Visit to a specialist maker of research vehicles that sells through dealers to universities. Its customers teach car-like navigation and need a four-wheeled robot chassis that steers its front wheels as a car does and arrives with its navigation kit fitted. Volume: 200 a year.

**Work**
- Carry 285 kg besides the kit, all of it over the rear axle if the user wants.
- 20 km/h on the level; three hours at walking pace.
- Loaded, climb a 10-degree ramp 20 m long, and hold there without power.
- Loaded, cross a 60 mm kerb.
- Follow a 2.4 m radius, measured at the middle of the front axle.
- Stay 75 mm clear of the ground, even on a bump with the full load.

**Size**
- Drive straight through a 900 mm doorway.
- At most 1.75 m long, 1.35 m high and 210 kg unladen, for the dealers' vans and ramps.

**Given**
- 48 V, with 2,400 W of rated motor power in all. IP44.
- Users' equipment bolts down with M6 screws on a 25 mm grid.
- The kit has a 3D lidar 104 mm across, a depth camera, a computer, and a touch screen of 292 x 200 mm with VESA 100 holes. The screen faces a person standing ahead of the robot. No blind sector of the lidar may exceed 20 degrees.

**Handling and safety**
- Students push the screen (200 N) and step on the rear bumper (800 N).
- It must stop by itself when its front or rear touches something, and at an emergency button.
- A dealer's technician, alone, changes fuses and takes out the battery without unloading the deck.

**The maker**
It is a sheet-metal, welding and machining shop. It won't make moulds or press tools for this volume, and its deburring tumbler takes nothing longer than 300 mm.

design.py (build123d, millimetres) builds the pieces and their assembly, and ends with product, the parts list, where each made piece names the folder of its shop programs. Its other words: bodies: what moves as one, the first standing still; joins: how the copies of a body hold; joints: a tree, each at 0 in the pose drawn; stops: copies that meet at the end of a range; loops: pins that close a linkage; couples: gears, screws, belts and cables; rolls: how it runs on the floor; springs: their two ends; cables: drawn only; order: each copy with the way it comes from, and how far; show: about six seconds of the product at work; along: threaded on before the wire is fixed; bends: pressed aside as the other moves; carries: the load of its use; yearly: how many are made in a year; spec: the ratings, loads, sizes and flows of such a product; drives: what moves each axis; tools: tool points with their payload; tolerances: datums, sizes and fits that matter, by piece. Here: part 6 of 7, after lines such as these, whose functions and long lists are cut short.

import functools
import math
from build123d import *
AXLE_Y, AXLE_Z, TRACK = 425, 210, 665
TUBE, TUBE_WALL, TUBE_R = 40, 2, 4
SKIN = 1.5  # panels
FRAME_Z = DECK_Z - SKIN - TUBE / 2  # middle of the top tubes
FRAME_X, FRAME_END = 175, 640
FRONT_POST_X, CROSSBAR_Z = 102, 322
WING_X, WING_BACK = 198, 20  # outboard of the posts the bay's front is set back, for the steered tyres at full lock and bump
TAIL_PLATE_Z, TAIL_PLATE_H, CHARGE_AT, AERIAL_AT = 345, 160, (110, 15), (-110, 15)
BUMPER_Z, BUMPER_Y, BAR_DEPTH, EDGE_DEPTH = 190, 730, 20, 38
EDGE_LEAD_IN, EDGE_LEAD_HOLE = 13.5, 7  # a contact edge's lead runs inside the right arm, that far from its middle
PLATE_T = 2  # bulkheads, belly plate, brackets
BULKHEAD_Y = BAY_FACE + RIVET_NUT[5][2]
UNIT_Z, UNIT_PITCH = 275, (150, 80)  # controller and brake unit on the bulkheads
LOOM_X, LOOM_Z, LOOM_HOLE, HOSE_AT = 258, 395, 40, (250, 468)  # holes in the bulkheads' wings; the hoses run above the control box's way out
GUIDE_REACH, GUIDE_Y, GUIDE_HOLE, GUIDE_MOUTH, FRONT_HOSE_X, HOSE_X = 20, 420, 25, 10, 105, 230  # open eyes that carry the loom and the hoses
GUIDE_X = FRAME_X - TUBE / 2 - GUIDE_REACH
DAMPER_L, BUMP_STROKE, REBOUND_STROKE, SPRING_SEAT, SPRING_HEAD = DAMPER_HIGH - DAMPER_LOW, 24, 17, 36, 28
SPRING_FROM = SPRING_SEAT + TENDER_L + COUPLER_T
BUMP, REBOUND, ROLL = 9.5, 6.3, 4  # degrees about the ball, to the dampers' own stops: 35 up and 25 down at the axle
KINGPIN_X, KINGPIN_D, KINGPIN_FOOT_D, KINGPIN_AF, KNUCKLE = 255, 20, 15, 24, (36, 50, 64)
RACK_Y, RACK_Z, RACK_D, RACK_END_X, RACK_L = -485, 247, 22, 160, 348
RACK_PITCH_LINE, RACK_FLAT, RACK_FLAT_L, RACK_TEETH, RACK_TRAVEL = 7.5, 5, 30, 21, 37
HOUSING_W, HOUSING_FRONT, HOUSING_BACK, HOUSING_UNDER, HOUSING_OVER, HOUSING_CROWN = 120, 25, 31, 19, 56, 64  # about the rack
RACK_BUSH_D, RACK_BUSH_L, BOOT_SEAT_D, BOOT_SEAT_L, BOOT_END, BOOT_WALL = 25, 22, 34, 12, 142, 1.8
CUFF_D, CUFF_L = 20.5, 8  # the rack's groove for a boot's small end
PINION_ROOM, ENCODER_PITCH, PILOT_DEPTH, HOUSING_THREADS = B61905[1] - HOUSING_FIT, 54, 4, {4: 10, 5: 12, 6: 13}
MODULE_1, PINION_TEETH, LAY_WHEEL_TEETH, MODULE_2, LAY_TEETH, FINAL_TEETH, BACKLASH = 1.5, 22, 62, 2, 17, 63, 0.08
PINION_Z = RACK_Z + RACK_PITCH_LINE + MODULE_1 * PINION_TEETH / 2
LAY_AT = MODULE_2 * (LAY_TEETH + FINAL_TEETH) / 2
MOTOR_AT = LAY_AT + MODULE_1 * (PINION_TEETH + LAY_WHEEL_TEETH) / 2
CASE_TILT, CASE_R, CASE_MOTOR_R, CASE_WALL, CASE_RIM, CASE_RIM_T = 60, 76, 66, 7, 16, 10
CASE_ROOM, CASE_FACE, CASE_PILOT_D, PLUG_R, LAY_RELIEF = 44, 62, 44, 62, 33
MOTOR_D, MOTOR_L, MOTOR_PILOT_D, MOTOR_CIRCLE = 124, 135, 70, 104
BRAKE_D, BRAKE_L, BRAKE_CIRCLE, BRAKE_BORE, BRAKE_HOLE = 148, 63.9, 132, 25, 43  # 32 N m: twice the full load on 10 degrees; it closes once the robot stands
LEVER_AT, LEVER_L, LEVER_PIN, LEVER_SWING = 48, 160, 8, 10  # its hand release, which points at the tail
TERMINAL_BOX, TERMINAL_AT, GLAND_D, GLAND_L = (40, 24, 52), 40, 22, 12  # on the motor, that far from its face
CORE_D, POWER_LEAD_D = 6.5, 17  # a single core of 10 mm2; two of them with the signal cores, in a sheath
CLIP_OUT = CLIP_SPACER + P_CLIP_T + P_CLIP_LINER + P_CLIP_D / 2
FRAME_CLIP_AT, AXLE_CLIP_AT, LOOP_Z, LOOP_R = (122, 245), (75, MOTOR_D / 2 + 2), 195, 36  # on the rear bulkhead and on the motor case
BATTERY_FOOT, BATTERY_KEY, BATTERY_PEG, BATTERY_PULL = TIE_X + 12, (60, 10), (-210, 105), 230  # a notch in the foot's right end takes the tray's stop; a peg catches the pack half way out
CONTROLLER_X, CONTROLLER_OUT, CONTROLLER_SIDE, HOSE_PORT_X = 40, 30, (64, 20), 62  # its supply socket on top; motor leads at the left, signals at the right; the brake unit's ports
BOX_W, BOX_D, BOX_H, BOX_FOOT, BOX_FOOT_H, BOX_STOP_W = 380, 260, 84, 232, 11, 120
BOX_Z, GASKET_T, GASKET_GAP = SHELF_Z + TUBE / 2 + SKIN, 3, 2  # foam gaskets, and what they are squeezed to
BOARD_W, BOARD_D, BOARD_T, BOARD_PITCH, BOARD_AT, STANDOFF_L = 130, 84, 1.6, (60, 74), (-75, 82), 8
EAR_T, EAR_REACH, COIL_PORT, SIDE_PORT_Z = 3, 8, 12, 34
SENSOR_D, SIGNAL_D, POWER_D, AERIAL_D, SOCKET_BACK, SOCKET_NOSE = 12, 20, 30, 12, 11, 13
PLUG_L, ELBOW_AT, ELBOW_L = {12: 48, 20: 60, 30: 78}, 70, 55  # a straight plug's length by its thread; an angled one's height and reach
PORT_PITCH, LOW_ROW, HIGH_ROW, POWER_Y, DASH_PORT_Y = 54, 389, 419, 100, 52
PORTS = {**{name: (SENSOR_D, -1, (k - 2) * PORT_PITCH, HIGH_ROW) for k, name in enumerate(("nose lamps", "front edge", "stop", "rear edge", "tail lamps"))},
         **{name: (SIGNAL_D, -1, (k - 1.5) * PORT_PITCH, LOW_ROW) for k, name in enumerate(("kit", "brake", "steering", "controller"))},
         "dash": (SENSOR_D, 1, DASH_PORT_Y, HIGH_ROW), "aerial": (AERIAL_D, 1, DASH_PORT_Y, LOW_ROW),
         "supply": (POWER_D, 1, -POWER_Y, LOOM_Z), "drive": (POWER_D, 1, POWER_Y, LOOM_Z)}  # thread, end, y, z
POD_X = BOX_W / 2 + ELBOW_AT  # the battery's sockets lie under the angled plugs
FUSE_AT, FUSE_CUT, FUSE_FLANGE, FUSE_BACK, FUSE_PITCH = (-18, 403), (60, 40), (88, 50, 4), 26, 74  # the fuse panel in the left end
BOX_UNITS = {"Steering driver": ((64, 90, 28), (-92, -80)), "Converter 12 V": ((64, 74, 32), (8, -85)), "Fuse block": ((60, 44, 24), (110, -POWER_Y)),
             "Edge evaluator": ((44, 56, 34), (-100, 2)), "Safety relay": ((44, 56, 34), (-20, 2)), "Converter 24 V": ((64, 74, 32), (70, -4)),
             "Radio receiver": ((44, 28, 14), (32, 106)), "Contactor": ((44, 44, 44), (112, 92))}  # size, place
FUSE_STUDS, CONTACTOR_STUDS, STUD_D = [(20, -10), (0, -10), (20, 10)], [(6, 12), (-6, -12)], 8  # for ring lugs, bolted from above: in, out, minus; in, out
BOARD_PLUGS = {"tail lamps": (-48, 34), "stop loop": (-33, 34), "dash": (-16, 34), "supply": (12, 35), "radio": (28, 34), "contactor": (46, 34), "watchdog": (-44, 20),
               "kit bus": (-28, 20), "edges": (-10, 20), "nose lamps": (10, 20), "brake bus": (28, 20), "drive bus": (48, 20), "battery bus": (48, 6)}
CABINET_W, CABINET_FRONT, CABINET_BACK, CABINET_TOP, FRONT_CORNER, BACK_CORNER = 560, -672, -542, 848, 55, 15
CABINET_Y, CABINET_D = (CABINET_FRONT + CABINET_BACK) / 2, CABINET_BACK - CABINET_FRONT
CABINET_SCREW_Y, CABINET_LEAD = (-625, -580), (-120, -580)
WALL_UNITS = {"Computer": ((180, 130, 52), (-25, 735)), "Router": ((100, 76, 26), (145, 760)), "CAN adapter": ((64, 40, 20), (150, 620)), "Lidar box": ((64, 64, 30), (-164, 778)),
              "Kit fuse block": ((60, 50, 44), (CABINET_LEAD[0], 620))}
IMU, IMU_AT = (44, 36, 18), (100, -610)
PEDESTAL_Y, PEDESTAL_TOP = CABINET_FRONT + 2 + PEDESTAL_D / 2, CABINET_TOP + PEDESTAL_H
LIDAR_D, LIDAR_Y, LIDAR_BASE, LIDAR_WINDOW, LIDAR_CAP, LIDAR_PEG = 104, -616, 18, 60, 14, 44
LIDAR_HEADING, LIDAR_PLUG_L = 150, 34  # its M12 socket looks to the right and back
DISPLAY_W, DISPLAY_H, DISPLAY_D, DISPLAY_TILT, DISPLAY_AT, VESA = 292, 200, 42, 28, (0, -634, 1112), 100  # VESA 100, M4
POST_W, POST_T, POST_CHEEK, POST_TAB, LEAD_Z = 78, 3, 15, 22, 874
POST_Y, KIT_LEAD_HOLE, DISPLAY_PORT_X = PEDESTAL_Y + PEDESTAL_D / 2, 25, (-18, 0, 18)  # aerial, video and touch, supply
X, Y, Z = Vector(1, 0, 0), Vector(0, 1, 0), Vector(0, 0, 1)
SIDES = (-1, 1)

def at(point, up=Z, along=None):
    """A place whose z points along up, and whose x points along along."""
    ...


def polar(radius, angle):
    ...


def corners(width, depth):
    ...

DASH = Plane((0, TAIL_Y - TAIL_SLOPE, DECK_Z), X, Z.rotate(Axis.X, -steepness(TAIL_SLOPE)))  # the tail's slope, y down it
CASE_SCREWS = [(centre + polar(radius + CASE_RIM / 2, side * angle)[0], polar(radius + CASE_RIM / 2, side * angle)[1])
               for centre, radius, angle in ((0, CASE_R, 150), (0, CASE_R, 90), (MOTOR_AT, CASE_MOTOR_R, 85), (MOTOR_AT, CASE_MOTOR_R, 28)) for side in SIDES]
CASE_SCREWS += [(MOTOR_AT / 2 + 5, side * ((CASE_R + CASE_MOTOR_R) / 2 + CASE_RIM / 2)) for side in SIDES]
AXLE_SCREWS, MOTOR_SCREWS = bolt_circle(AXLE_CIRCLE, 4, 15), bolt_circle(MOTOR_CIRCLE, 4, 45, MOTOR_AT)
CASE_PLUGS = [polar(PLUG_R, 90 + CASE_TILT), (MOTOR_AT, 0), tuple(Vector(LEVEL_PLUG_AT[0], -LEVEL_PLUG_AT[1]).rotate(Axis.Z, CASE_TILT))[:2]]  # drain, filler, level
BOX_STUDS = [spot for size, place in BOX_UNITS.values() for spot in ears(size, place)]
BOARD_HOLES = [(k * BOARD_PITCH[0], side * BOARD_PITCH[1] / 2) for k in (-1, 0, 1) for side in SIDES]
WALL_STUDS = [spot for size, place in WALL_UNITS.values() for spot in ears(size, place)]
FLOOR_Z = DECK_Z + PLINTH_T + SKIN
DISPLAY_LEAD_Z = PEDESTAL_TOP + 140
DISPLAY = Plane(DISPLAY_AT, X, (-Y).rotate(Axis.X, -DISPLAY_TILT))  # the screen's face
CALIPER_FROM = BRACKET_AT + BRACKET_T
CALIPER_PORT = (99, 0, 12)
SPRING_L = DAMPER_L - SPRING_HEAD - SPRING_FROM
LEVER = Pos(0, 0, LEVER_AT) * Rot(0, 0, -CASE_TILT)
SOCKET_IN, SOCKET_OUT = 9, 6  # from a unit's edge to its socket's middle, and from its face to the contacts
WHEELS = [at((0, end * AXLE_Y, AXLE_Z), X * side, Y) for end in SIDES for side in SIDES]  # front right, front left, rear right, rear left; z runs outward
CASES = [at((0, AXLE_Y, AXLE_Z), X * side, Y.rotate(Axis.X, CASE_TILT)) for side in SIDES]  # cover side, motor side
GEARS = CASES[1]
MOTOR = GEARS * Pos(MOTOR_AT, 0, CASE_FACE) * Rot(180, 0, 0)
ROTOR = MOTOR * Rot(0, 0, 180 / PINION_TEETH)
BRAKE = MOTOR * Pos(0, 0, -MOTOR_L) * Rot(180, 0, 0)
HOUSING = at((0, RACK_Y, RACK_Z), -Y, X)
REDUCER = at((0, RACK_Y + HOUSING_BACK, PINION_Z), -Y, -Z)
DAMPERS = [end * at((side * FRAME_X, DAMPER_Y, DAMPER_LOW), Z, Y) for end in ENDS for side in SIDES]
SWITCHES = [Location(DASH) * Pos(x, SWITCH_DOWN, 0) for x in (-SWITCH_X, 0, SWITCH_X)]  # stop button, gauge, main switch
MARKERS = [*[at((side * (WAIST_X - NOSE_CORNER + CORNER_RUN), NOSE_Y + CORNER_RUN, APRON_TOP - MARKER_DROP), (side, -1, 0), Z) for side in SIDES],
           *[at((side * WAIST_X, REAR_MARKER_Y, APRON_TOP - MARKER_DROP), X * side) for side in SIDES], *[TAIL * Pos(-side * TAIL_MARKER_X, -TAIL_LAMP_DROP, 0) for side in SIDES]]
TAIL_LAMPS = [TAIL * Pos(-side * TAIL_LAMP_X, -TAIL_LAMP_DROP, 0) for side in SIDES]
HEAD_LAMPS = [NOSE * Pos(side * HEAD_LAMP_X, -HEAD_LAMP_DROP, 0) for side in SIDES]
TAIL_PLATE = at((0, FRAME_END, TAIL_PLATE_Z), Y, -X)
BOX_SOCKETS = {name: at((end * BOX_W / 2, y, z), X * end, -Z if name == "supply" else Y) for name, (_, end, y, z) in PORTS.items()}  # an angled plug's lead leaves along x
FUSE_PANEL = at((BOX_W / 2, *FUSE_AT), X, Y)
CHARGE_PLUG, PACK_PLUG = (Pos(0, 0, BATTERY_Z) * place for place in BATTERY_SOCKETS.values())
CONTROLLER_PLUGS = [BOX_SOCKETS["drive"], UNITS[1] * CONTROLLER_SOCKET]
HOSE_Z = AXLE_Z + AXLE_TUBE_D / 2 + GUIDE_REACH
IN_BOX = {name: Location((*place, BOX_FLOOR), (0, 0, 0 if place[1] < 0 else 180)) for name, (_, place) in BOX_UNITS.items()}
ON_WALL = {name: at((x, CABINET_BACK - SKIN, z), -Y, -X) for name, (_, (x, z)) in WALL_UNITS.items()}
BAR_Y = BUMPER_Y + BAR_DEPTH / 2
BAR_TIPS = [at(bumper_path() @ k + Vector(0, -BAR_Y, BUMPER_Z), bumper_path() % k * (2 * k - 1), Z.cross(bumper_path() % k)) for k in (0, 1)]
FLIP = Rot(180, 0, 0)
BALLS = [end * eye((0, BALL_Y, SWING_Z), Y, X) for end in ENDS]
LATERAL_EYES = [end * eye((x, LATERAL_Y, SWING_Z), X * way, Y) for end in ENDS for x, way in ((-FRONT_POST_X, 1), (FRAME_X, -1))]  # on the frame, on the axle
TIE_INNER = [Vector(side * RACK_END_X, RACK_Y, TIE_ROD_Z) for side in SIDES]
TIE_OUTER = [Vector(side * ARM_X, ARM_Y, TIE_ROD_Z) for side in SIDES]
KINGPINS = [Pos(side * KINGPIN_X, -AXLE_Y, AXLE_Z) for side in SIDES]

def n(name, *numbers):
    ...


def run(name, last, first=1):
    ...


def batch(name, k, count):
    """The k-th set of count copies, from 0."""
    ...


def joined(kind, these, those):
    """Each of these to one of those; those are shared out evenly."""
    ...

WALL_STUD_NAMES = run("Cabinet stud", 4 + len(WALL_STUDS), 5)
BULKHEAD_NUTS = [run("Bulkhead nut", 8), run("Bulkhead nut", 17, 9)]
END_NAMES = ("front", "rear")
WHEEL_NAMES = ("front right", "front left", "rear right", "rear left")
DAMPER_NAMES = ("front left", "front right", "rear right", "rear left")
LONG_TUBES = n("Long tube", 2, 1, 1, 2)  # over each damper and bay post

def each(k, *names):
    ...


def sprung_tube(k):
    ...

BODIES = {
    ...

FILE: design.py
    "rotor": each(1, "Motor rotor", "Brake rotor", "Brake key", "Pinion", "Pinion key", "Pinion circlip"),
    "brake lever": n("Brake lever"),
}

# Frames and axles are MAG welded, the shell's seams TIG welded and dressed. The cabinet's laps and seams are TIG welded all along, watertight, and dressed before it is coated.
# Screws without a lock nut are set in thread locker
JOINS = [
    *[link for tube_name in run("Long tube", 2) for link in joined("weld", run("Cross tube", 4), [tube_name])],
    *joined("weld", run("Bay post", 4), LONG_TUBES), *joined("weld", run("Bay post", 4), run("Sill", 2)), *joined("weld", run("Bay post", 4), n("Shelf tube", 2, 1, 1, 2)),
    *[link for sill in run("Sill", 2) for link in joined("weld", run("Floor tie", 2), [sill])], *joined("weld", run("Floor tie", 2), n("Battery tray")),
    *joined("weld", run("Shelf tube", 2), n("Box tray")), *joined("weld", run("Box foot", 2), n("Control box")),
    *joined("weld", run("End post", 4), n("Cross tube", 1, 1) + run("Long tube", 2)), *joined("weld", run("End plate", 4), run("End post", 4)),
    *[link for between in each(1, "Crossbar", "Guard plate") for link in joined("weld", run("End post", 2), [between])],
    *[link for between in n("Cross tube", 5) + n("Tail plate") for link in joined("weld", run("End post", 4, 3), [between])],
    *joined("weld", run("Cover tab", 8), run("Long tube", 2)), *joined("weld", run("Damper lug", 16), LONG_TUBES + run("Swing arm", 4)),
    *joined("weld", run("Ball lug", 4), run("Sill", 2)),
    *joined("weld", run("Lateral lug", 2), n("End post", 2) + n("Cross tube", 5)), *joined("weld", run("Frame sleeve", 4), run("Long tube", 2)),
    *joined("weld", run("Arm sleeve", 8), run("Swing arm", 4)),
    *joined("weld", run("Swing brace", 4), run("Swing arm", 4)), *joined("weld", run("Swing brace", 4), run("Swing nose", 2)),
    *joined("weld", run("End plate", 8, 5), run("Swing arm", 4)), *joined("weld", run("Pivot eye", 2), run("Swing nose", 2)),
    *joined("weld", run("Yoke", 2) + n("Rack bracket") + run("Axle perch", 2), n("Front beam")),
    *joined("weld", run("Steering arm", 2), run("Knuckle block", 2)), *joined("weld", run("Caliper bracket", 4), run("Knuckle block", 2) + run("Axle tube", 2)),
    *joined("weld", run("Stub axle", 2), run("Caliper bracket", 2)),
    *[link for these in (run("Axle flange", 2), run("Bearing cup", 2), run("Axle perch", 4, 3)) for link in joined("weld", these, run("Axle tube", 2))],
    *joined("weld", run("Lead guide", 7), n("Long tube", 1, 1, 2) + n("Front beam", 1, 1) + run("Axle tube", 2)),
    *joined("weld", run("Floor bar", 2), n("Cabinet floor")), *joined("weld", n("Display post"), n("Pedestal")), *joined("weld", run("Bumper sleeve", 4), run("Bumper arm", 4)),
    *joined("weld", run("Bumper arm", 4), each(1, "Front bar", "Rear bar")), *joined("weld", each(1, "Nose", "Tail"), n("Deck cover")),
    *[link for flat in each(1, "Cabinet floor", "Cabinet lid") for link in joined("weld", each(1, "Cabinet left side", "Cabinet right side", "Cabinet back"), [flat])],
    *joined("weld", run("Cabinet jamb", 2), each(1, "Cabinet right side", "Cabinet left side")),

    *joined("crimp", run("Rivet nut M6", 8), run("Long tube", 2)), *joined("crimp", run("Rivet nut M6", 16, 9), run("Floor tie", 2) + run("Shelf tube", 2)),
    *joined("crimp", run("Rivet nut M5", 8), run("Bay post", 4)), *joined("crimp", run("Rivet nut M5", 16, 9), run("Sill", 2)),
    *joined("crimp", run("Lid nut", 4), n("Control box")),
    *joined("press", BULKHEAD_NUTS[0], n("Front bulkhead")), *joined("press", BULKHEAD_NUTS[1], n("Bulkhead")),
    *joined("press", run("Box stud", len(BOX_STUDS)) + run("Standoff", len(BOARD_HOLES)) + run("Fuse panel nut", 2), n("Control box")),
    *joined("press", run("Clinch nut M4", 5) + run("Cabinet stud", 4), n("Cabinet floor")), *joined("press", run("Clinch nut M4", 14, 6), n("Cabinet lid")),
    *joined("press", run("Clinch nut M6", 2) + WALL_STUD_NAMES, n("Cabinet back")),

    *joined("press", run("Kingpin bush", 4), run("Knuckle block", 2)), *joined("press", run("Case dowel", 2), n("Motor case")),
    *joined("press", run("Wheel bearing outer", 2), run("Front hub", 2)), *joined("press", run("Hub bearing outer", 2), run("Front hub", 2)),
    *joined("press", run("Wheel bearing inner", 4, 3), run("Half shaft", 2)), *joined("press", run("Shaft seal", 2), run("Axle flange", 2)),
    *joined("press", run("Carrier bearing inner", 2), n("Differential")), *joined("press", run("Lay bearing inner", 2) + n("Lay wheel"), n("Lay shaft")),
    *joined("press", run("Wheel stud", 16), run("Front hub", 2) + run("Rear hub", 2)), *joined("press", run("Pivot ring", 2), run("Pivot eye", 2)),
    *joined("press", run("Pinion bearing outer", 2), n("Rack housing")), *joined("press", run("Bump stop", 4), run("Damper rod", 4)),
    *joined("press", run("Edge lead sleeve", 2), each(1, "Front bar", "Rear bar")),
    *joined("press", run("Bar plug", 4), each(1, "Front bar", "Rear bar")), *joined("press", run("Rail cap", 2), run("Deck rail", 2)),
    *joined("press", n("Battery gauge"), n("Tail")),
    *joined("press", run("Marker lamp", 6), run("Marker grommet", 6)), *joined("press", run("Tail lamp", 2), run("Tail lamp grommet", 2)),
    *joined("press", run("Boot", 2), run("Rack bush", 2)), *joined("press", run("Boot cuff", 2), n("Rack")),
    *joined("press", each(1, "Brake band", "Brake cap"), n("Parking brake")), *joined("press", n("Fuse cover"), n("Fuse panel")),

    *joined("clamp", run("Boot clamp", 2), run("Boot", 2)), *joined("clamp", run("Cuff clamp", 2), run("Boot cuff", 2)),
    *joined("glue", each(1, "Lid gasket", "Front gasket"), each(1, "Control box lid", "Cabinet front")),
    *joined("glue", each(1, "Front contact edge", "Rear contact edge"), each(1, "Front bar", "Rear bar")),
    *joined("glue", n("Encoder magnet"), n("Steering shaft")), *joined("glue", n("Camera glass"), n("Cabinet front")),
    *joined("glue", run("Rack bush", 2), n("Rack housing")),  # retaining compound: pressing would close the thin bushes on the rack
    *joined("glue", each(1, "Screen", "Display case"), n("Display bezel")),
]


def joint(name, kind, on, moves, place, axis, limits=None, **more):
    return {"name": name, "type": kind, "on": on, "moves": moves, "at": list(place), "axis": list(axis), **({"range": limits} if limits else {}), **more}


def spot(place, *point):
    return (place * Pos(*point)).position if point else place.position


JOINTS = [
    *[joint(f"{end} suspension", "ball", "frame", f"{end} axle", spot(BALLS[k]), X * (2 * k - 1), {"turn": [-REBOUND, BUMP], "tilt": [-ROLL, ROLL], "lean": [-ROLL, ROLL]})
      for k, end in enumerate(END_NAMES)],
    *[joint(f"{end} lateral rod", "ball", "frame", f"{end} lateral rod", spot(LATERAL_EYES[2 * k]), Y, {"turn": [-20, 20], "tilt": [-6, 6], "lean": [-6, 6]})
      for k, end in enumerate(END_NAMES)],
    *[joint(f"{name} damper eye", "ball", "frame", f"{name} damper rod", spot(DAMPERS[k], 0, 0, DAMPER_L), X, {"turn": [-5, 5], "tilt": [-4, 4], "lean": [-4, 4]})
      for k, name in enumerate(DAMPER_NAMES)],
    *[joint(f"{name} damper", "slide", f"{name} damper rod", f"{name} damper tube", spot(DAMPERS[k], 0, 0, 120), Z, [-REBOUND_STROKE, BUMP_STROKE])
      for k, name in enumerate(DAMPER_NAMES)],
    joint("steering", "slide", "front axle", "rack", (0, RACK_Y, RACK_Z), X, [-RACK_TRAVEL, RACK_TRAVEL]),
    joint("steering pinion", "hinge", "front axle", "steering pinion", spot(REDUCER), -Y),
    *[joint(f"{name} kingpin", "hinge", "front axle", f"{name} knuckle", spot(KINGPINS[k]), Z, [-28, 28]) for k, name in enumerate(WHEEL_NAMES[:2])],
    *[joint(f"{name} tie rod", "hinge", "rack", f"{name} tie rod", TIE_INNER[k], Z, [-20, 20])
      for k, name in enumerate(WHEEL_NAMES[:2])],
    *[joint(f"{name} wheel", "hinge", f"{name} knuckle" if k < 2 else "rear axle", f"{name} wheel", spot(WHEELS[k], 0, 0, TRACK / 2), X) for k, name in enumerate(WHEEL_NAMES)],
    joint("rear drive", "hinge", "rear axle", "carrier", spot(GEARS), X),
    *[joint(name, "hinge", "rear axle", name, spot(GEARS, x, 0, 0), X) for name, x in (("lay shaft", LAY_AT), ("rotor", MOTOR_AT))],
    joint("brake release", "hinge", "rear axle", "brake lever", spot(BRAKE * LEVER), spot(BRAKE * LEVER, 0, 1, 0) - spot(BRAKE * LEVER), [0, LEVER_SWING],
          holds_by=each(1, "Brake lever", "Parking brake")),
]
LOOPS = [
    *[{"between": [f"{end} lateral rod", f"{end} axle"], "type": "ball", "at": list(spot(LATERAL_EYES[2 * k + 1])), "axis": list(Y)} for k, end in enumerate(END_NAMES)],
    *[{"between": [f"{name} damper tube", f"{END_NAMES[k // 2]} axle"], "type": "ball", "at": list(spot(DAMPERS[k])), "axis": list(X)} for k, name in enumerate(DAMPER_NAMES)],
    *[{"between": [f"{name} tie rod", f"{name} knuckle"], "at": list(TIE_OUTER[k]), "axis": list(Z)} for k, name in enumerate(WHEEL_NAMES[:2])],
]
PINION_TURN = 360 / (math.pi * MODULE_1 * PINION_TEETH)  # degrees a millimetre of rack
COUPLES = [
    {"follows": "steering pinion", "drive": "steering", "ratio": PINION_TURN, "between": ["Steering pinion-1", "Rack-1"]},
    # The differential turns the wheels so that their mean is the carrier's turn; the ratio of 1 is that of a straight run
    *[{"follows": f"{name} wheel", "drive": "rear drive", "ratio": 1, "between": [f"Side gear-{k + 1}", "Differential-1"], "unit": True} for k, name in enumerate(WHEEL_NAMES[2:])],
    {"follows": "lay shaft", "drive": "rear drive", "ratio": -FINAL_TEETH / LAY_TEETH, "between": ["Lay shaft-1", "Final wheel-1"]},
    {"follows": "rotor", "drive": "lay shaft", "ratio": -LAY_WHEEL_TEETH / PINION_TEETH, "between": ["Pinion-1", "Lay wheel-1"]},
]
SPRINGS = [
    *[{"copy": f"Damper spring-{k + 1}", "from": [f"{name} damper tube", list(spot(DAMPERS[k], 0, 0, SPRING_FROM))],
       "to": [f"{name} damper rod", list(spot(DAMPERS[k], 0, 0, SPRING_FROM + SPRING_L))]} for k, name in enumerate(DAMPER_NAMES)],
    *[{"copy": f"Boot-{k + 1}", "from": ["front axle", [side * (HOUSING_W / 2 + 2), RACK_Y, RACK_Z]], "to": ["rack", [side * (BOOT_END - CUFF_L), RACK_Y, RACK_Z]]}
      for k, side in enumerate(SIDES)],
]
STOPS = [{"joint": "steering", "at": -side * RACK_TRAVEL, "between": each(k + 1, "Rack stop", "Rack bush")} for k, side in enumerate(SIDES)]


# ---- Order of assembly
def put(names, way=Z, travel=80):
    return {"put": names, "from": list(Vector(way)), "travel": travel}


def lead(names, *moves):
    return {"put": names, "path": [list(Vector(move)) for move in moves]}


def group(name, *steps):
    return {"group": name, "steps": list(steps)}


def both(name, way, travel=80, first=1, count=1):
    """Two sets of copies, from opposite ways."""
    return [put(run(name, first + (k + 1) * count - 1, first + k * count), Vector(way) * side, travel) for k, side in enumerate(SIDES)]


def frame_steps():
    return [put(n("Cross tube", 2, 3)), put(n("Cross tube", 1, 4)), *both("Long tube", X), put(run("Frame sleeve", 4)),
            put(run("Lead guide", 3)), *both("Cover tab", X, count=4), put(run("Damper lug", 8), -Z),
            put(run("Bay post", 4), -Z), put(run("End post", 4), -Z), put(run("End plate", 4), -Z), put(n("Crossbar"), -Y),
            put(n("Guard plate"), -Y), put(n("Cross tube", 5), Y), put(n("Tail plate"), Y),
            put(run("Lateral lug", 2), -Z, 150), put(run("Sill", 2), -Z), *both("Floor tie", X), put(n("Battery tray"), X, 560),
            *both("Shelf tube", X), put(n("Box tray"), X, 520), *both("Ball lug", Y, count=2),
            put(run("Rivet nut M6", 16), Z, 30), *both("Rivet nut M5", Y, 30, count=4), put(run("Rivet nut M5", 16, 9), -Z, 30), put(run("Guide grommet", 3), Y, 30)]


def swing_steps(k):
    out = 2 * k - 1
    return group(f"{END_NAMES[k]} swing frame", put(n("Swing nose", k + 1)), put(batch("Swing brace", k, 2)), put(batch("Swing arm", k, 2)),
                 put(batch("Arm sleeve", k, 4)), put(batch("End plate", k + 2, 2), Y * out), put(batch("Damper lug", k + 2, 4)),
                 put(n("Pivot eye", k + 1), -Y * out), put(each(k + 1, "Pivot ring", "Pivot ball"), X * out))


def brake_steps(k):
    out = X * SIDES[k % 2]
    return [put(n("Hub washer", k + 1), out), put(n("Hub nut", k + 1), out), put(n("Caliper", k + 1), Y), put(batch("Caliper bolt", k, 2), -out, 30)]


def hub_steps(k, hub):
    out = X * SIDES[k % 2]
    return [put(hub), put(batch("Wheel stud", k, 4), -out), put(n("Brake disc", k + 1), -out), put(batch("Disc screw", k, 4), -out)]


def knuckle_steps(k):
    out, name = X * SIDES[k], WHEEL_NAMES[k]
    return [group(f"{name} hub", *hub_steps(k, n("Front hub", k + 1)), put(each(k + 1, "Wheel bearing inner", "Wheel bearing outer"), -out),
                  put(n("Hub sleeve", k + 1), out), put(each(k + 1, "Hub bearing inner", "Hub bearing outer"), out)),
            group(f"{name} knuckle", put(n("Knuckle block", k + 1)), put(n("Steering arm", k + 1), -Y), put(n("Caliper bracket", k + 1), out),
                  put(n("Stub axle", k + 1), out), *both("Kingpin bush", Z, first=2 * k + 1), put(n("Grease nipple", k + 1), -Y),
                  put([f"@{name} hub"], out, 120), *brake_steps(k)),
            group(f"{name} tie rod", put(n("Tie rod", k + 1)), *[step for i, way in ((1, 1), (2, -1)) for along in [(TIE_INNER[k] - TIE_OUTER[k]).normalized() * way]
                                                             for step in (put(n("Tie jam nut", 2 * k + i), along), put(each(2 * k + i, "Tie eye", "Tie ball"), along))])]


def front_axle_steps():
    return [*knuckle_steps(0), *knuckle_steps(1),
            group("steering motor", put(each(1, "Steering motor", "Steering shaft")), put(n("Steering key"), -Z), put(n("Encoder magnet"), -Y)),
            *[group(f"boot-{k + 1}", put(each(k + 1, "Boot", "Boot cuff")), put(n("Boot clamp", k + 1), -X * side), put(n("Cuff clamp", k + 1), X * side)) for k, side in enumerate(SIDES)],
            group("steering gear", put(n("Rack housing")), *both("Rack bush", X), put(each(1, "Pinion bearing inner", "Pinion bearing outer"), Y),
                  put(n("Rack"), X, 300), *both("Rack stop", X), *both("@boot", X, 120), put(n("Steering pinion"), -Y),
                  put(each(2, "Pinion bearing inner", "Pinion bearing outer"), -Y), put(["@steering motor"], Y), put(run("Reducer screw", 4), Y, 200),
                  put(n("Steering encoder"), -Y), put(run("Encoder screw", 2), -Y)),
            group("front axle", put(n("Front beam")), *both("Yoke", X), put(run("Axle perch", 2), -Z), put(n("Rack bracket"), -Y),
                  put(n("Lead guide", 4, 5)), put(n("Guide grommet", 4, 5), Y, 30),
                  put(["@steering gear"]), put(run("Housing screw", 4), -Z),
                  *[step for k, name in enumerate(WHEEL_NAMES[:2]) for step in (
                      put([f"@{name} knuckle"], X * SIDES[k]), put(each(k + 1, "Thrust race", "Thrust washer", "Thrust seal"), -Y, 150),
                      put(n("Kingpin shim", k + 1), -Y, 150), put(n("Kingpin", k + 1), Z, 150), put(n("Kingpin washer", k + 1), -Z), put(n("Kingpin nut", k + 1), -Z),
                      put(n("Arm washer", k + 1)), put([f"@{name} tie rod"], -Y), put(n("Rack bolt", k + 1), -Z), put(n("Arm bolt", k + 1)), put(n("Arm nut", k + 1), -Z))],
                  put(["@front swing frame"], -Z), put(batch("Perch bolt", 0, 4), -Z), put(batch("Perch nut", 0, 4), Z, 40))]


def clip_steps(copy, way):
    return [put(n("Clip spacer", copy), way, 40), put(each(copy, "Clip band", "Clip liner"), way, 40), put(n("Clip screw", copy), way, 40)]


def rear_axle_steps():
    across, tubes = Y.rotate(Axis.X, CASE_TILT), []
    for k, side in enumerate(SIDES):
        out, name = X * side, WHEEL_NAMES[k + 2]
        tubes += [group(f"{name} hub", *hub_steps(k + 2, n("Rear hub", k + 1))),
                  group(f"{name} shaft", put(n("Half shaft", k + 1)), put(each(k + 3, "Wheel bearing inner", "Wheel bearing outer"), out, 120)),
                  group(f"{name} tube", put(n("Axle tube", k + 1)), put(n("Axle flange", k + 1), -out), put(n("Axle perch", k + 3), -Z),
                        put(n("Caliper bracket", k + 3), out), put(n("Bearing cup", k + 1), out),
                        put(n("Lead guide", k + 6)), put(n("Guide grommet", k + 6), Y, 30), put(n("Shaft seal", k + 1), -out))]
    return [*tubes,
            group("carrier", put(n("Differential") + run("Side gear", 2)), put(n("Final wheel"), X), put(run("Final wheel screw", 6), -X),
                  *[put(each(k + 1, "Carrier bearing inner", "Carrier bearing outer"), X * side) for k, side in enumerate(SIDES)]),
            group("lay shaft", put(n("Lay shaft")), put(n("Lay key"), across), put(n("Lay wheel"), X),
                  *[put(each(k + 1, "Lay bearing inner", "Lay bearing outer"), X * side) for k, side in enumerate(SIDES)]),
            group("gears", put(["@carrier"]), put(["@lay shaft"], across, 120)),
            group("motor", put(each(1, "Motor stator", "Motor rotor")), put(n("Pinion key"), spot(ROTOR, 1, 0, 0) - spot(ROTOR)),
                  put(n("Brake key"), spot(ROTOR, 1, 0, 0) - spot(ROTOR)), put(n("Pinion"), -X), put(n("Pinion circlip"), -X)),
            group("parking brake", put(each(1, "Parking brake", "Brake rotor", "Brake lever")), put(n("Brake band"), -X), put(n("Brake cap"), X)),
            group("rear axle", put(n("Motor case")), put(run("Case dowel", 2) + n("Split O-ring"), -X), put(["@gears"], -X, 150),
                  put(n("Cover case"), -X, 100), put(run("Case screw", len(CASE_SCREWS)), -X),
                  put(run("Sealing ring", len(CASE_PLUGS)), -X), put(each(1, "Drain plug", "Level plug", "Breather"), -X), *both("Flange O-ring", X), put(n("Motor O-ring"), X),
                  *[step for k, side in enumerate(SIDES) for name in [WHEEL_NAMES[k + 2]] for step in (
                      put([f"@{name} tube"], X * side), *[lead(n("Flange bolt", 4 * k + i + 1), X * side * 30, (spot(CASES[k], x, y, 0) - spot(CASES[k])) * 6)
                                                          for i, (x, y) in enumerate(AXLE_SCREWS)],
                      put([f"@{name} shaft"], X * side, 330), put(n("Bearing circlip", k + 1), X * side))],
                  put(["@rear swing frame"], -Z), put(batch("Perch bolt", 1, 4), -Z), put(batch("Perch nut", 1, 4), Z, 40),
                  put(["@motor"], X, 60), put(run("Motor bolt", 4), X, 160), put(["@parking brake"], X), put(run("Brake screw", 3), X), *clip_steps(2, X),
                  *[step for k, side in enumerate(SIDES) for step in (put([f"@{WHEEL_NAMES[k + 2]} hub"], X * side), *brake_steps(k + 2))])]


def hang_steps(k):
    """An axle onto its ball joint, lateral rod and dampers."""
    out, end = 2 * k - 1, END_NAMES[k]
    steps = [group(f"{end} lateral rod", put(n("Lateral rod", k + 1)),
                   *[step for i, way in ((1, -out), (2, out)) for step in (put(n("Lateral jam nut", 2 * k + i), X * way),
                                                                           put(each(2 * k + i, "Lateral eye", "Lateral ball"), X * way))]),
             put([f"@{end} axle"], -Z, 350), put(n("Pivot bolt", k + 1), X * out), put(n("Pivot nut", k + 1), -X * out, 40),
             put(batch("Lateral washer", k, 2), -Z), put([f"@{end} lateral rod"], -Z),
             put(n("Lateral bolt", 2 * k + 1), -Y * out), put(n("Lateral bolt", 2 * k + 2), Y * out)]
    for i, side in enumerate(SIDES):
        damper = 2 * k + i
        steps += [put(sprung_tube(damper) + each(damper + 1, "Damper rod", "Bump stop") + batch("Damper ball", damper, 2), -Y * out),
                  lead(n("Damper bolt", 2 * damper + 1), X * side * out * 48, -Z * 200),
                  put(n("Damper bolt", 2 * damper + 2), X * side * out), put(batch("Damper nut", damper, 2), -X * side * out, 40)]
    return steps


def bay_steps():
    """With the skirts off, battery and control box unplug at their ends and slide out to the left. The battery is lifted 4 over its catch."""
    sockets = [run("Sensor socket", 5) + run("Signal socket", 4), n("Sensor socket", 6) + run("Power socket", 2) + n("Aerial socket")]
    plugs = [run("Sensor plug", 5) + run("Signal plug", 4), n("Sensor plug", 6) + each(1, "Battery plug", "Controller plug", "Aerial plug")]
    grommets = [run("Bulkhead grommet", 3), run("Bulkhead grommet", 7, 4)]
    walls = [group(f"{end} bulkhead", put(n(wall)), put(BULKHEAD_NUTS[k], Y * (1 - 2 * k)),
                   put(grommets[k], Y * (2 * k - 1)), put(n(name), Y * (2 * k - 1)), put(batch("Unit screw", k, 4), Y * (2 * k - 1)))
             for k, (end, wall, name) in enumerate(zip(END_NAMES, ("Front bulkhead", "Bulkhead"), ("Brake unit", "Drive controller")))]
    return [*walls, lead(["@front bulkhead"], -Y * 24, -Z * 8, -Y * 56), lead(["@rear bulkhead"], Y * 8, -Z * 8, Y * 72), *both("Bulkhead screw", Y, count=4), *clip_steps(1, Y),
            put(n("Belly plate"), -Z), put(run("Belly screw", 8), -Z), put(each(1, "Charge socket", "Aerial"), Y), put(each(1, "Charge socket nut", "Aerial nut"), -Y),
            group("box lid", put(n("Control box lid")), put(n("Lid gasket"), -Z)),
            group("control box", put(n("Control box")), put(run("Box stud", len(BOX_STUDS)) + run("Standoff", len(BOARD_HOLES)), -Z), put(run("Fuse panel nut", 2), -X),
                  *both("Box foot", X), *both("Lid nut", Y, count=2),
                  *[step for names, end in zip(sockets, SIDES) for step in (put(names, X * end), put([name.replace("-", " nut-") for name in names], -X * end))],
                  put(each(1, "Fuse panel", "Fuse cover"), X), put(run("Fuse panel screw", 2), X),
                  put(each(1, "Control board", *BOX_UNITS)), put(run("Box nut", len(BOX_STUDS))), put(run("Board screw", len(BOARD_HOLES))),
                  put(["@box lid"], Z, 100), *both("Lid screw", Y, count=2)),
            put(["@control box"], X, 520), put(run("Box screw", 4)), lead(n("Battery"), X * BATTERY_PULL, Z * 4, X * 350), put(run("Battery screw", 4)),
            *[put(names, X * end, 130) for names, end in zip(plugs, SIDES)], lead(n("Controller plug", 2), Z * 16, Y * 80),
            *[lead(n(name), -Y * end * 16, X * end * 100) for name, end in zip(("Charge plug", "Pack plug"), SIDES)]]


def body_steps():
    lamps = [(f"Marker grommet-{k + 1}", f"Marker lamp-{k + 1}", place) for k,
             place in enumerate(MARKERS)] + [(f"Tail lamp grommet-{k + 1}", f"Tail lamp-{k + 1}", place) for k, place in enumerate(TAIL_LAMPS)]
    return [group("shell", put(n("Deck cover")), put(each(1, "Nose", "Tail"), -Z), put(run("Head lamp", 2), -Y), put(run("Lamp nut", 4), Y, 30),
                  *[put([copy], spot(place, 0, 0, 1) - spot(place), 40) for *pair, place in lamps for copy in pair],
                  put(each(1, "Stop switch", "Stop button"), DASH.z_dir), put(each(1, "Battery gauge", "Main switch"), DASH.z_dir),
                  put(run("Switch nut", 2), -DASH.z_dir), put(n("Cabinet grommet"))),
            put(["@shell"], Z, 150), put(run("Cover screw", 8)), put(n("Skirt"), -X), put(n("Left skirt"), X), *both("Skirt screw", Y, 30, count=4),
            *[step for k, bar in enumerate(("Front", "Rear")) for step in (
                group(f"{END_NAMES[k]} bumper", put(n(f"{bar} bar")), put(batch("Bumper arm", k, 2), Y * (1 - 2 * k)),
                      put(batch("Bumper sleeve", k, 2)), *[put(n(name, copy), Y * (2 * k - 1)) for name, copy in (("Edge lead sleeve", k + 1), (f"{bar} contact edge", 1))],
                      *[put(n("Bar plug", 2 * k + i + 1), X * side if k else spot(BAR_TIPS[i], 0, 0, 1) - spot(BAR_TIPS[i])) for i, side in enumerate(SIDES)]),
                put([f"@{END_NAMES[k]} bumper"], Y * (2 * k - 1)))], put(run("Bumper screw", 4), -Z),
            put(run("Deck rail", 2)), put(run("Rail screw", 8)), put(run("Slot nut", 10), Y, 1100), put(run("Rail cap", 2), Y, 30), put(n("Deck plate")), put(run("Deck plate screw", 6)),
            *[step for k, name in enumerate(WHEEL_NAMES) for out in [X * SIDES[k % 2]] for step in (
                put(each(k + 1, "Rim", "Tyre"), out, 150), put(batch("Wheel nut", k, 4), out))]]


def kit_steps():
    return [group("cabinet floor", put(n("Cabinet floor")), put(run("Clinch nut M4", 5), Y, 20), put(run("Floor bar", 2)), put(run("Cabinet stud", 4), -Z)),
            group("cabinet lid", put(n("Cabinet lid")), put(run("Clinch nut M4", 10, 6), Y, 20), put(run("Clinch nut M4", 14, 11), -Z)),
            group("cabinet back", put(n("Cabinet back")), put(run("Clinch nut M6", 2), -Y), put(WALL_STUD_NAMES, Y)),
            group("camera", put(n("Camera bracket")), put(n("Depth camera"), -Y), put(run("Camera screw", 2), Y)),
            group("cabinet front", put(n("Cabinet front")), put(each(1, "Camera glass", "Front gasket"), Y)),
            *[group(f"cabinet side-{k + 1}", put(n(f"Cabinet {name} side")), put(n("Cabinet jamb", k + 1), -X * SIDES[k])) for k, name in enumerate(("right", "left"))],
            group("head", put(n("Pedestal")), put(n("Display post"), Y), put(run("Post grommet", 2), Y),
                  lead(each(1, "Lidar base", "Lidar window", "Lidar cap"), Z * 4, -Y * 140), put(n("Lidar screw"), -Z), put(n("Lidar plug"), polar(1, LIDAR_HEADING)),
                  put(each(1, "Display case", "Display bezel", "Screen"), DISPLAY.z_dir), put(run("Display screw", 4), -DISPLAY.z_dir), put(n("Antenna"), -X)),
            group("cabinet", put(["@cabinet floor"]), put(["@cabinet back"], Y), put(["@cabinet lid"]), *both("@cabinet side", X),
                  lead(n("Cabinet grommet", 2), Z * 40, -Y * 130), put(n("Cabinet grommet", 3)), put(run("Data port", 2), -X), put(run("Data port nut", 2), X, 40),
                  lead(["@camera"], Z * 40, -Y * 100), lead(n("Inertial sensor"), Z * 40, -Y * 120),
                  lead(run("Cabinet nut", 4), Z * 110, -Y * 130), put(each(1, *WALL_UNITS), -Y, 150), put(run("Cabinet nut", 4 + len(WALL_STUDS), 5), -Y, 150),
                  put(["@head"]), put(run("Pedestal screw", 4), Z, 30),
                  put(["@cabinet front"], -Y), put(run("Front screw", 10), -Y), put(n("Cabinet foot"), Y), put(run("Foot screw", 6, 5), Y)),
            put(n("Plinth")), put(["@cabinet"]), lead(run("Cabinet bolt", 4), -Z * 150, -Y * 250), put(run("Foot screw", 4))]


ORDER = [*frame_steps(), *bay_steps(), swing_steps(0), swing_steps(1), *front_axle_steps(), *rear_axle_steps(), *hang_steps(0), *hang_steps(1), *body_steps(), *kit_steps()]


# ---- Cables and hoses
def cable(d, *way, finish="black rubber", radius=None):
    """A run of straights and bends through these corners. A body's name holds for the corners after it."""
    body, stops = "frame", []
    for item in way:
        body, stops = (item, stops) if isinstance(item, str) else (body, stops + [(body, Vector(item))])
    legs = [(b - a).normalized() for (_, a), (_, b) in zip(stops, stops[1:])]
    through = [(*stops[0], legs[0])]
    for (body, point), before, after in zip(stops[1:], legs, legs[1:]):
        back = (radius or BEND_RADIUS * d) * math.tan(math.radians(before.get_angle(after)) / 2)
        through += [(body, point - before * back, before), (body, point + after * back, after)] if back > 0.1 else [(body, point, after)]
    return {"d": d, "finish": finish, "through": [[body, list(point), list(heading)] for body, point, heading in through + [(*stops[-1], legs[-1])]]}


def rise(start, height):
    """From a socket that looks up, to the height of the run."""
    return [start, (start[0], start[1], height)]


def plug(name, height):
    return rise((BOARD_AT[0] + BOARD_PLUGS[name][0], BOARD_AT[1] + BOARD_PLUGS[name][1], BOX_Z + STANDOFF_L + BOARD_T), height)


def top(name, x, y, height):
    (_, depth, high), _ = BOX_UNITS[name]
    return rise(tuple(spot(IN_BOX[name], x, y + depth / 2 - SOCKET_IN, high + SOCKET_OUT)), height)


def flank(side, run):
    """From the contactor's coil or its mirror contact."""
    return [spot(IN_BOX["Contactor"], BOX_UNITS["Contactor"][0][0] / 2 + SOCKET_OUT + out, side * COIL_PORT, SIDE_PORT_Z) for out in (0, run)]


def stud(name, place, way, layer=0):
    """A ring lug on a stud, the lower or the upper one."""
    return spot(IN_BOX[name], *place, BOX_UNITS[name][0][2] + 4 + CORE_D * layer) + way * STUD_D / 2


def fused(y, z, run):
    """From the back of the fuse panel."""
    return behind(FUSE_PANEL * Pos(y, z, 0), FUSE_BACK, run)


def wall_plug(name, x, out):
    """From a socket in the cabinet to the run that far before the back."""
    (_, depth, high), _ = WALL_UNITS[name]
    start = spot(ON_WALL[name], x, depth / 2 - SOCKET_IN, high + SOCKET_OUT)
    return [start, Vector(start.X, CABINET_BACK - out, start.Z)]


def behind(place, depth, run, x=0):
    """From the back of a lamp or switch."""
    return [spot(place, x, 0, -depth), spot(place, x, 0, -depth - run)]


def inside(port, dy, dz, run):
    """From the back of a socket in the control box's wall."""
    _, end, y, z = PORTS[port]
    return [(end * (BOX_W / 2 - SOCKET_BACK - k), y + dy, z + dz) for k in (0, run)]


def unplugged(port, run):
    """From a straight plug on the control box."""
    return behind(BOX_SOCKETS[port] * FLIP, PLUG_L[PORTS[port][0]], run)


def through_wing(end, x, z, before, after):
    """Out of the bay, through a hole in the front or rear bulkhead's wing."""
    return [(x, end * (BULKHEAD_Y - WING_BACK * (end < 0) + run), z) for run in (-before, after)]


def motor_leads():
    """Three phases and the sensor lead, side by side: from the controller's gland down through one clip, in a slack loop to the other, and on into the motor's gland."""
    (x, _), y, z, beside = FRAME_CLIP_AT, BULKHEAD_Y + PLATE_T + CLIP_OUT, UNIT_Z + CONTROLLER_SIDE[1], AXLE_CLIP_AT[1]
    gland = spot(GEARS, MOTOR_AT - TERMINAL_BOX[0] / 2 - GLAND_L, beside, CASE_FACE + CLIP_OUT)
    low = gland - Y.rotate(Axis.X, CASE_TILT) * (gland.Z - LOOP_Z) / math.sin(math.radians(CASE_TILT))
    middle = [Vector(CONTROLLER_SIDE[0] + GLAND_L, y, z), Vector(x, y, z), Vector(x, y, LOOP_Z), low, gland]
    legs = [(b - a).normalized() for a, b in zip(middle, middle[1:])]
    leads = []
    for k, across in enumerate(corners(CORE_D + 0.05, CORE_D + 0.05)):
        way = [middle[0] + Vector(0, *across)]
        for corner, before, after in zip(middle[1:], legs, legs[1:] + legs[-1:]):  # each lead turns on the corner's mitre
            way.append(way[-1] + before * (corner - way[-1]).dot(before + after) / before.dot(before + after))
        leads.append(cable(CORE_D, *way[:3], "rear axle", *way[3:], finish=ORANGE if k else "black rubber", radius=LOOP_R))
    return leads


def to_edge(end, arm):
    """Down behind the right post, and inside the bumper's arm and bar to the contact edge's back."""
    x, y = EDGE_LEAD_IN - arm, end * (FRAME_END - TUBE - 5)
    return [(x, y, 410), (x, y, BUMPER_Z), (x, end * (BAR_Y + BAR_DEPTH / 2), BUMPER_Z)]


def out_of_head(dx, dy, dz, out):
    """Up through the cabinet's lid, and out at the pedestal's back."""
    return [(dx, CABINET_Y + dy, 815), (dx, CABINET_Y + dy, LEAD_Z + dz), (dx, POST_Y + out, LEAD_Z + dz)]


def to_display(k, dx, dz, out, x, y):
    """Up behind one leg of the post, in its shadow, and through the post to one of the display's sockets."""
    plug_in = behind(Location(DISPLAY) * Pos(DISPLAY_PORT_X[k], -30, 0), DISPLAY_D + SOCKET_OUT, 16)
    return [*[(x, POST_Y + y, PEDESTAL_TOP + z) for z in (0, LIDAR_BASE + LIDAR_WINDOW + LIDAR_CAP + 10)],
            (dx, POST_Y + out, DISPLAY_LEAD_Z + dz), (dx, POST_Y - 10, DISPLAY_LEAD_Z + dz), *plug_in[::-1]]


def guided(side, end, dx, dz):
    """Through a guide on the frame."""
    return [(side * GUIDE_X + dx, end * (GUIDE_Y + run), FRAME_Z + dz) for run in (-30, 30)]


def hoses(k, side):
    """To the front and the rear caliper of one side; the front one twists over the kingpin."""
    port, front, rear = side * HOSE_PORT_X, spot(WHEELS[k], CALIPER_PORT[0], 0,
                                                 CALIPER_FROM + CALIPER_PORT[2]), spot(WHEELS[k + 2], CALIPER_PORT[0], 0, CALIPER_FROM + CALIPER_PORT[2])
    x, ahead, low, (bay, high) = side * HOSE_X, side * FRONT_HOSE_X, UNIT_Z - 18, (side * (HOSE_AT[0] - 8), HOSE_AT[1] + 6)
    return [cable(6, (port, -222, low), (ahead, -222, low), (ahead, -270, 225), "front axle", (ahead, -340, 225), (ahead, -390, HOSE_Z),
                  (ahead, -450, HOSE_Z), (ahead + side * 20, -450, 300), (side * 200, -AXLE_Y, 300),
                  f"{WHEEL_NAMES[k]} knuckle", (side * KINGPIN_X, -AXLE_Y, 300), (side * 258, front.Y - 25, 265), (side * 258, front.Y, front.Z), front),
            cable(6, (port, -206, low), (side * 150, -206, low), (side * 150, -206, 400), (bay, -206, high), (bay, 245, high), (x, 245, 380), (x, 245, LOOP_Z),
                  "rear axle", (x, 320, HOSE_Z), (x, 450, HOSE_Z), (x + side * 10, rear.Y, rear.Z), rear)]


BEND_RADIUS, ORANGE, GREY_LEAD = 3.15, "#e06a14 rubber", "#8a8c90 rubber"
ELBOWS = [spot(place, ELBOW_L, 0, ELBOW_AT) for place in (BOX_SOCKETS["supply"], *CONTROLLER_PLUGS)]  # where the leads leave the angled plugs
PACK_LEAD, CHARGE_LEAD = spot(PACK_PLUG, 0, 0, PLUG_L[POWER_D]), spot(CHARGE_PLUG, 0, 0, PLUG_L[SIGNAL_D])
CONTROLLER_Y = BULKHEAD_Y + PLATE_T + CONTROLLER_OUT
CHARGE = behind(TAIL_PLATE * Pos(*CHARGE_AT, PLATE_T), 24, 40)
BRAKE_PLUG_Y, BRAKE_PLUG_Z = -BULKHEAD_Y - PLATE_T - 26, UNIT_Z + 34 + SOCKET_OUT
STOP_BACK = 42
NOSE_CHAIN = [(MARKERS[0], 18), (HEAD_LAMPS[0], 16), (HEAD_LAMPS[1], 16), (MARKERS[1], 18)]
TAIL_CHAIN = [MARKERS[2], TAIL_LAMPS[0], MARKERS[4], MARKERS[5], TAIL_LAMPS[1], MARKERS[3]]
IMU_PLUG = (IMU_AT[0], IMU_AT[1] + IMU[1] / 2 - SOCKET_IN, FLOOR_Z + IMU[2] + SOCKET_OUT)

# Rails. All blade fuses of the chassis are in the fuse panel; one place in it is spare
#   48 V: battery, 40 Ah, with a fuse of its own; battery lead, 2 x 10 mm2 with its CAN and enable cores, to the control box. There single cores with ring lugs: main fuse 70 A, contactor, minus stud.
#         Controller lead, 2 x 10 mm2 and the key core; the controller draws 50 A at most. Blade fuses, before the contactor: steering driver 15 A, each converter 10 A, controller's key input 3 A.
#         The charge socket, 10 A, has a lead of its own to the battery's management board.
#   24 V: converter, limited to 15 A. Blade fuses: brake unit 7.5 A, for 5 A on 2 x 1.5 mm2; safety relay and edge evaluator 2 A, for 0.3 A;
#         parking brake's coil, through the relay's delayed contact, 3 A, for 1.7 A on 2 x 0.75 mm2.
#   12 V: converter, limited to 15 A. Blade fuses: control board with radio and contactor coil 2 A, for 0.5 A; lamps and gauge 5 A, for 1.3 A; steering encoder 2 A, for 0.05 A;
#         kit 7.5 A, for 5 A on 2 x 1.5 mm2 beside the kit bus, to the kit's fuse block. On the board the nose, tail and dash leads have a resettable fuse each; 5 V and 3.3 V are made there.
# Loads
#   Drive motor, 45 A, 180 A peak for half a minute: drive controller, three single cores of 10 mm2. Its Hall sensors and encoder, and the parking brake's coil: screened sensor lead.
#   Steering motor, limited to 7 A, which gives the gearbox's 50 N m peak: steering driver, steering lead, 1.5 mm2 and pairs. The driver stops 2 mm short of the rack's stops.
#   Steering encoder: two more pairs of the steering lead, 12 V from the fuse panel and CAN from the driver.
#   Wheel brakes: brake unit, four hoses; its commands come on the brake bus. Brake, drive and battery bus and the gauge are one CAN line, ended by 120 ohms on the board and in the drive controller.
#   Main switch and gauge: dash lead to the board, which passes enable to the battery. Lamps: the board's four switches, nose and tail leads.
#   Radio receiver: the board's serial input; coaxial lead to the aerial on the tail plate. Router: coaxial lead to the antenna on the display.
#   Computer, router, lidar box, display: kit fuse block, a lead and a fuse each. Display's video and touch: USB-C from the computer.
#   Lidar and service port: Ethernet. Camera, inertial sensor, CAN adapter, second port: USB. The adapter is on the kit bus.
# Stopping
#   Each of the safety relay's two channels runs through three contacts in a row: one of the stop button, one of the edge evaluator and one of the board's watchdog relay.
#     The safety relay finds a short between the channels, and won't reset unless the contactor's mirror contact is closed.
#     At once it opens the contactor's coil, the drive controller's torque-off input and the brake unit's stop input, which applies the wheel brakes; the steering keeps its power.
#     3 s later, when the robot stands, its delayed contacts cut the parking brake's coil and the steering driver's torque, whatever the controller and the board do.
#   Contact edges: each on an input of the evaluator, which reads 8.2 kilohms as free, and opens both its contacts on a short or an open lead. Its signal contacts tell the board which edge it was.
#   Watchdog relay: it drops when the board loses its supply, when the watchdog chip resets a hung processor, and when a drive, the brake unit or the commands are silent for 0.1 s.
#     After any stop the board keeps it open until the radio re-arms the robot. One that stands against something is switched off and pushed clear, with the brake's lever held up.
CABLES = [
    cable(POWER_LEAD_D, PACK_LEAD, (POD_X, -POWER_Y, PACK_LEAD.Z), ELBOWS[0], finish=ORANGE),
    cable(POWER_LEAD_D, ELBOWS[1], (POD_X, CONTROLLER_Y, LOOM_Z), ELBOWS[2], finish=ORANGE),
    *motor_leads(),
    cable(4, "rear axle", *behind(MOTOR * at((0, -AXLE_CLIP_AT[1] - 5, -TERMINAL_AT)), TERMINAL_BOX[2] / 2, 18), spot(MOTOR, 0, -BRAKE_D / 2 - 16, -110),
          *behind(MOTOR * at((0, -BRAKE_D / 2, -MOTOR_L - 40), Y), 0, 16)[::-1]),
    cable(4, "front axle", spot(HOUSING, 0, PINION_Z - RACK_Z + PINION_ROOM / 2, HOUSING_FRONT + 10), (0, -520, 320),
          (0, -375, 320), (0, -345, 305), spot(REDUCER, -34, 0, -127), finish=GREY_LEAD),
    *[cable(3, *behind(*a, 14, -3 if k == 0 else 3), *behind(*b, 14, -3)[::-1]) for k, (a, b) in enumerate(zip(NOSE_CHAIN, NOSE_CHAIN[1:]))],
    *[cable(3, *behind(a, 18, 12, -3 if k else 3), *behind(b, 18, 12, 3)[::-1]) for k, (a, b) in enumerate(zip(TAIL_CHAIN, TAIL_CHAIN[1:]))],
    cable(3, *behind(SWITCHES[2], STOP_BACK, 12, -4), *behind(SWITCHES[1], 16, 30)[::-1]),

    # In the control box: the main cores
    cable(CORE_D, *inside("supply", -7, 0, 6), stud("Fuse block", FUSE_STUDS[0], X), finish=ORANGE),
    cable(CORE_D, *inside("supply", 7, 0, 7), (139, -90, 393), stud("Fuse block", FUSE_STUDS[2], X)),
    cable(CORE_D, stud("Fuse block", FUSE_STUDS[1], Y), (110, 40, 413), stud("Contactor", CONTACTOR_STUDS[0], -Y), finish=ORANGE),
    cable(CORE_D, *inside("drive", 4, 6, 6), (132, 104, 414), stud("Contactor", CONTACTOR_STUDS[1], X), finish=ORANGE),
    cable(CORE_D, *inside("drive", -6, -3, 13), (150, 65, 388), (130, -57, 393), stud("Fuse block", FUSE_STUDS[2], Y)),
    cable(CORE_D, *fused(-17, 6, 18), stud("Fuse block", FUSE_STUDS[1], Y, 1), finish=ORANGE),
    cable(CORE_D, *fused(-25, 4, 15), stud("Fuse block", FUSE_STUDS[2], Y, 1)),

    # In the control box: fused feeds, stop circuit and signals
    cable(5, *fused(-6, 12, 6), (108, -25, 415), *top("Steering driver", 22, 0, 418)[::-1]),
    cable(6, *fused(20, 16, 6), *top("Converter 24 V", 21, 0, 424)[::-1]),
    cable(6, *fused(-26, 16, 6), *top("Converter 12 V", 21, 0, 423)[::-1]),
    cable(3, *fused(26, 7, 11), *inside("drive", 5, -6, 23)[::-1]),
    cable(4, *fused(-2, 16, 53), *top("Safety relay", -12, 3, 418)[::-1]),
    cable(4, *fused(26, 16, 6), (105, 29, 417), *plug("supply", 388)[::-1]),
    cable(5, *fused(-19, 16, 8), (109, -42, 421), (-85, -53, 431), *inside("brake", 3, 3, 6)[::-1]),
    cable(5, *fused(-26, 10, 6), (0, -73, 417), (-76, -84, 404), *inside("kit", -3, 0, 6)[::-1]),
    cable(3, *fused(26, 12, 20), (39, 13, 415), (-101, 31, 413), *inside("steering", 5, 2, 7)[::-1]),
    cable(4, *top("Safety relay", 12, 1, 418), *top("Edge evaluator", -12, 1, 419)[::-1]),
    cable(3, *top("Safety relay", 12, -3, 419), *inside("stop", 0, 0, 6)[::-1]),
    cable(3, *top("Safety relay", 8, -3, 417), *plug("stop loop", 388)[::-1]),
    cable(3, *top("Safety relay", 6, 0, 431), *plug("watchdog", 396)[::-1]),
    cable(3, *top("Safety relay", -12, -3, 417), *flank(1, 6)[::-1]),
    cable(3, *top("Safety relay", 8, 3, 416), *top("Steering driver", 17, 3, 413)[::-1]),
    cable(3, *top("Safety relay", 4, -3, 427), *inside("controller", -3, 0, 6)[::-1]),
    cable(3, *top("Safety relay", -2, 3, 419), (-102, -50, 418), *inside("brake", -4, 2, 6)[::-1]),
    cable(3, *top("Edge evaluator", 12, 3, 415), *inside("front edge", 0, 0, 6)[::-1]),
    cable(3, *top("Edge evaluator", 12, -3, 415), *inside("rear edge", 0, 0, 6)[::-1]),
    cable(3, *top("Edge evaluator", -12, -3, 418), *plug("edges", 386)[::-1], finish=GREY_LEAD),
    cable(8, *top("Steering driver", -13, 0, 423), (-127, -2, 428), *inside("steering", -2, -1, 13)[::-1]),
    cable(4, *top("Steering driver", -3, 3, 411), (-121, 10, 432), *inside("controller", 3, 0, 9)[::-1], finish=GREY_LEAD),
    cable(3, *plug("drive bus", 422), *top("Steering driver", 5, 3, 423)[::-1], finish=GREY_LEAD),
    cable(3, *plug("battery bus", 386), (4, 39, 430), (80, -36, 433), *inside("supply", 0, 8, 9)[::-1], finish=GREY_LEAD),
    cable(3, *plug("kit bus", 396), (-139, -14, 383), *inside("kit", 3, 0, 10)[::-1], finish=GREY_LEAD),
    cable(3, *plug("brake bus", 386), (-120, 34, 384), *inside("brake", 0, -4, 6)[::-1], finish=GREY_LEAD),
    cable(3, *plug("contactor", 386), *flank(-1, 6)[::-1]),
    cable(3, *plug("radio", 386), *top("Radio receiver", 8, 0, 397)[::-1], finish=GREY_LEAD),
    cable(3, *top("Radio receiver", -8, 0, 393), (80, 70, 406), *inside("aerial", 0, 0, 6)[::-1]),
    cable(4, *plug("nose lamps", 391), (-104, 17, 442), *inside("nose lamps", 0, 0, 9)[::-1]),
    cable(4, *plug("tail lamps", 388), *inside("tail lamps", 0, 0, 6)[::-1]),
    cable(4, *plug("dash", 388), (-15, 92, 419), *inside("dash", 0, 0, 7)[::-1]),

    # From the control box, through the bulkheads' wings
    cable(7, *unplugged("kit", 36), *through_wing(-1, -251, 395, 8, 8), (-205, -252, 423), (-140, -357, 463), *guided(-1, -1, 0, -4), (*CABINET_LEAD, 465),
          spot(ON_WALL["Kit fuse block"], 0, 25 + SOCKET_OUT, CABINET_BACK - SKIN - CABINET_LEAD[1])),
    cable(7, *unplugged("brake", 29), (-265, -86, 379), *through_wing(-1, -259, 383, 45, 21), (-22, BRAKE_PLUG_Y, 335), (-22, BRAKE_PLUG_Y, BRAKE_PLUG_Z)),
    cable(9, *unplugged("steering", 33), (-286, -110, 388), *through_wing(-1, -267, 392, 8, 30), (-162, -271, 413), (-60, -314, 415), "front axle", (0, -314, 360), spot(REDUCER, -40, 0, -140)),
    cable(4, *unplugged("nose lamps", 15), *through_wing(-1, -249, 404, 9, 8), (-166, -284, 440), (-141, -354, 470), *guided(-1, -1, -3, 4.5), (-138, -480, 490), (-146, -520, 484),
          (-145, -585, 448), (-145, -655, 448), (-230, -655, 448), *behind(*NOSE_CHAIN[0], 18, 3)[::-1]),
    cable(4, *unplugged("front edge", 13), *through_wing(-1, -261, 407, 29, 8), (-148, -300, 453), (-131, -345, 471), *guided(-1, -1, 4.5, 3), (-100, -520, 470), *to_edge(-1, FRONT_POST_X)),
    cable(7, *unplugged("controller", 29), *through_wing(1, -258, 390, 14, 11), (-95, CONTROLLER_Y, UNIT_Z + CONTROLLER_SIDE[1]),
          (-CONTROLLER_SIDE[0] - SOCKET_OUT, CONTROLLER_Y, UNIT_Z + CONTROLLER_SIDE[1]), finish=GREY_LEAD),
    cable(6, CHARGE_LEAD, (-POD_X, 58, CHARGE_LEAD.Z), *through_wing(1, -260, 383, 8, 14), (-176, 249, 426), (-140, 349, 467), *guided(-1, 1, -4, -3), (-145, 520, 436), *CHARGE[::-1], finish=ORANGE),
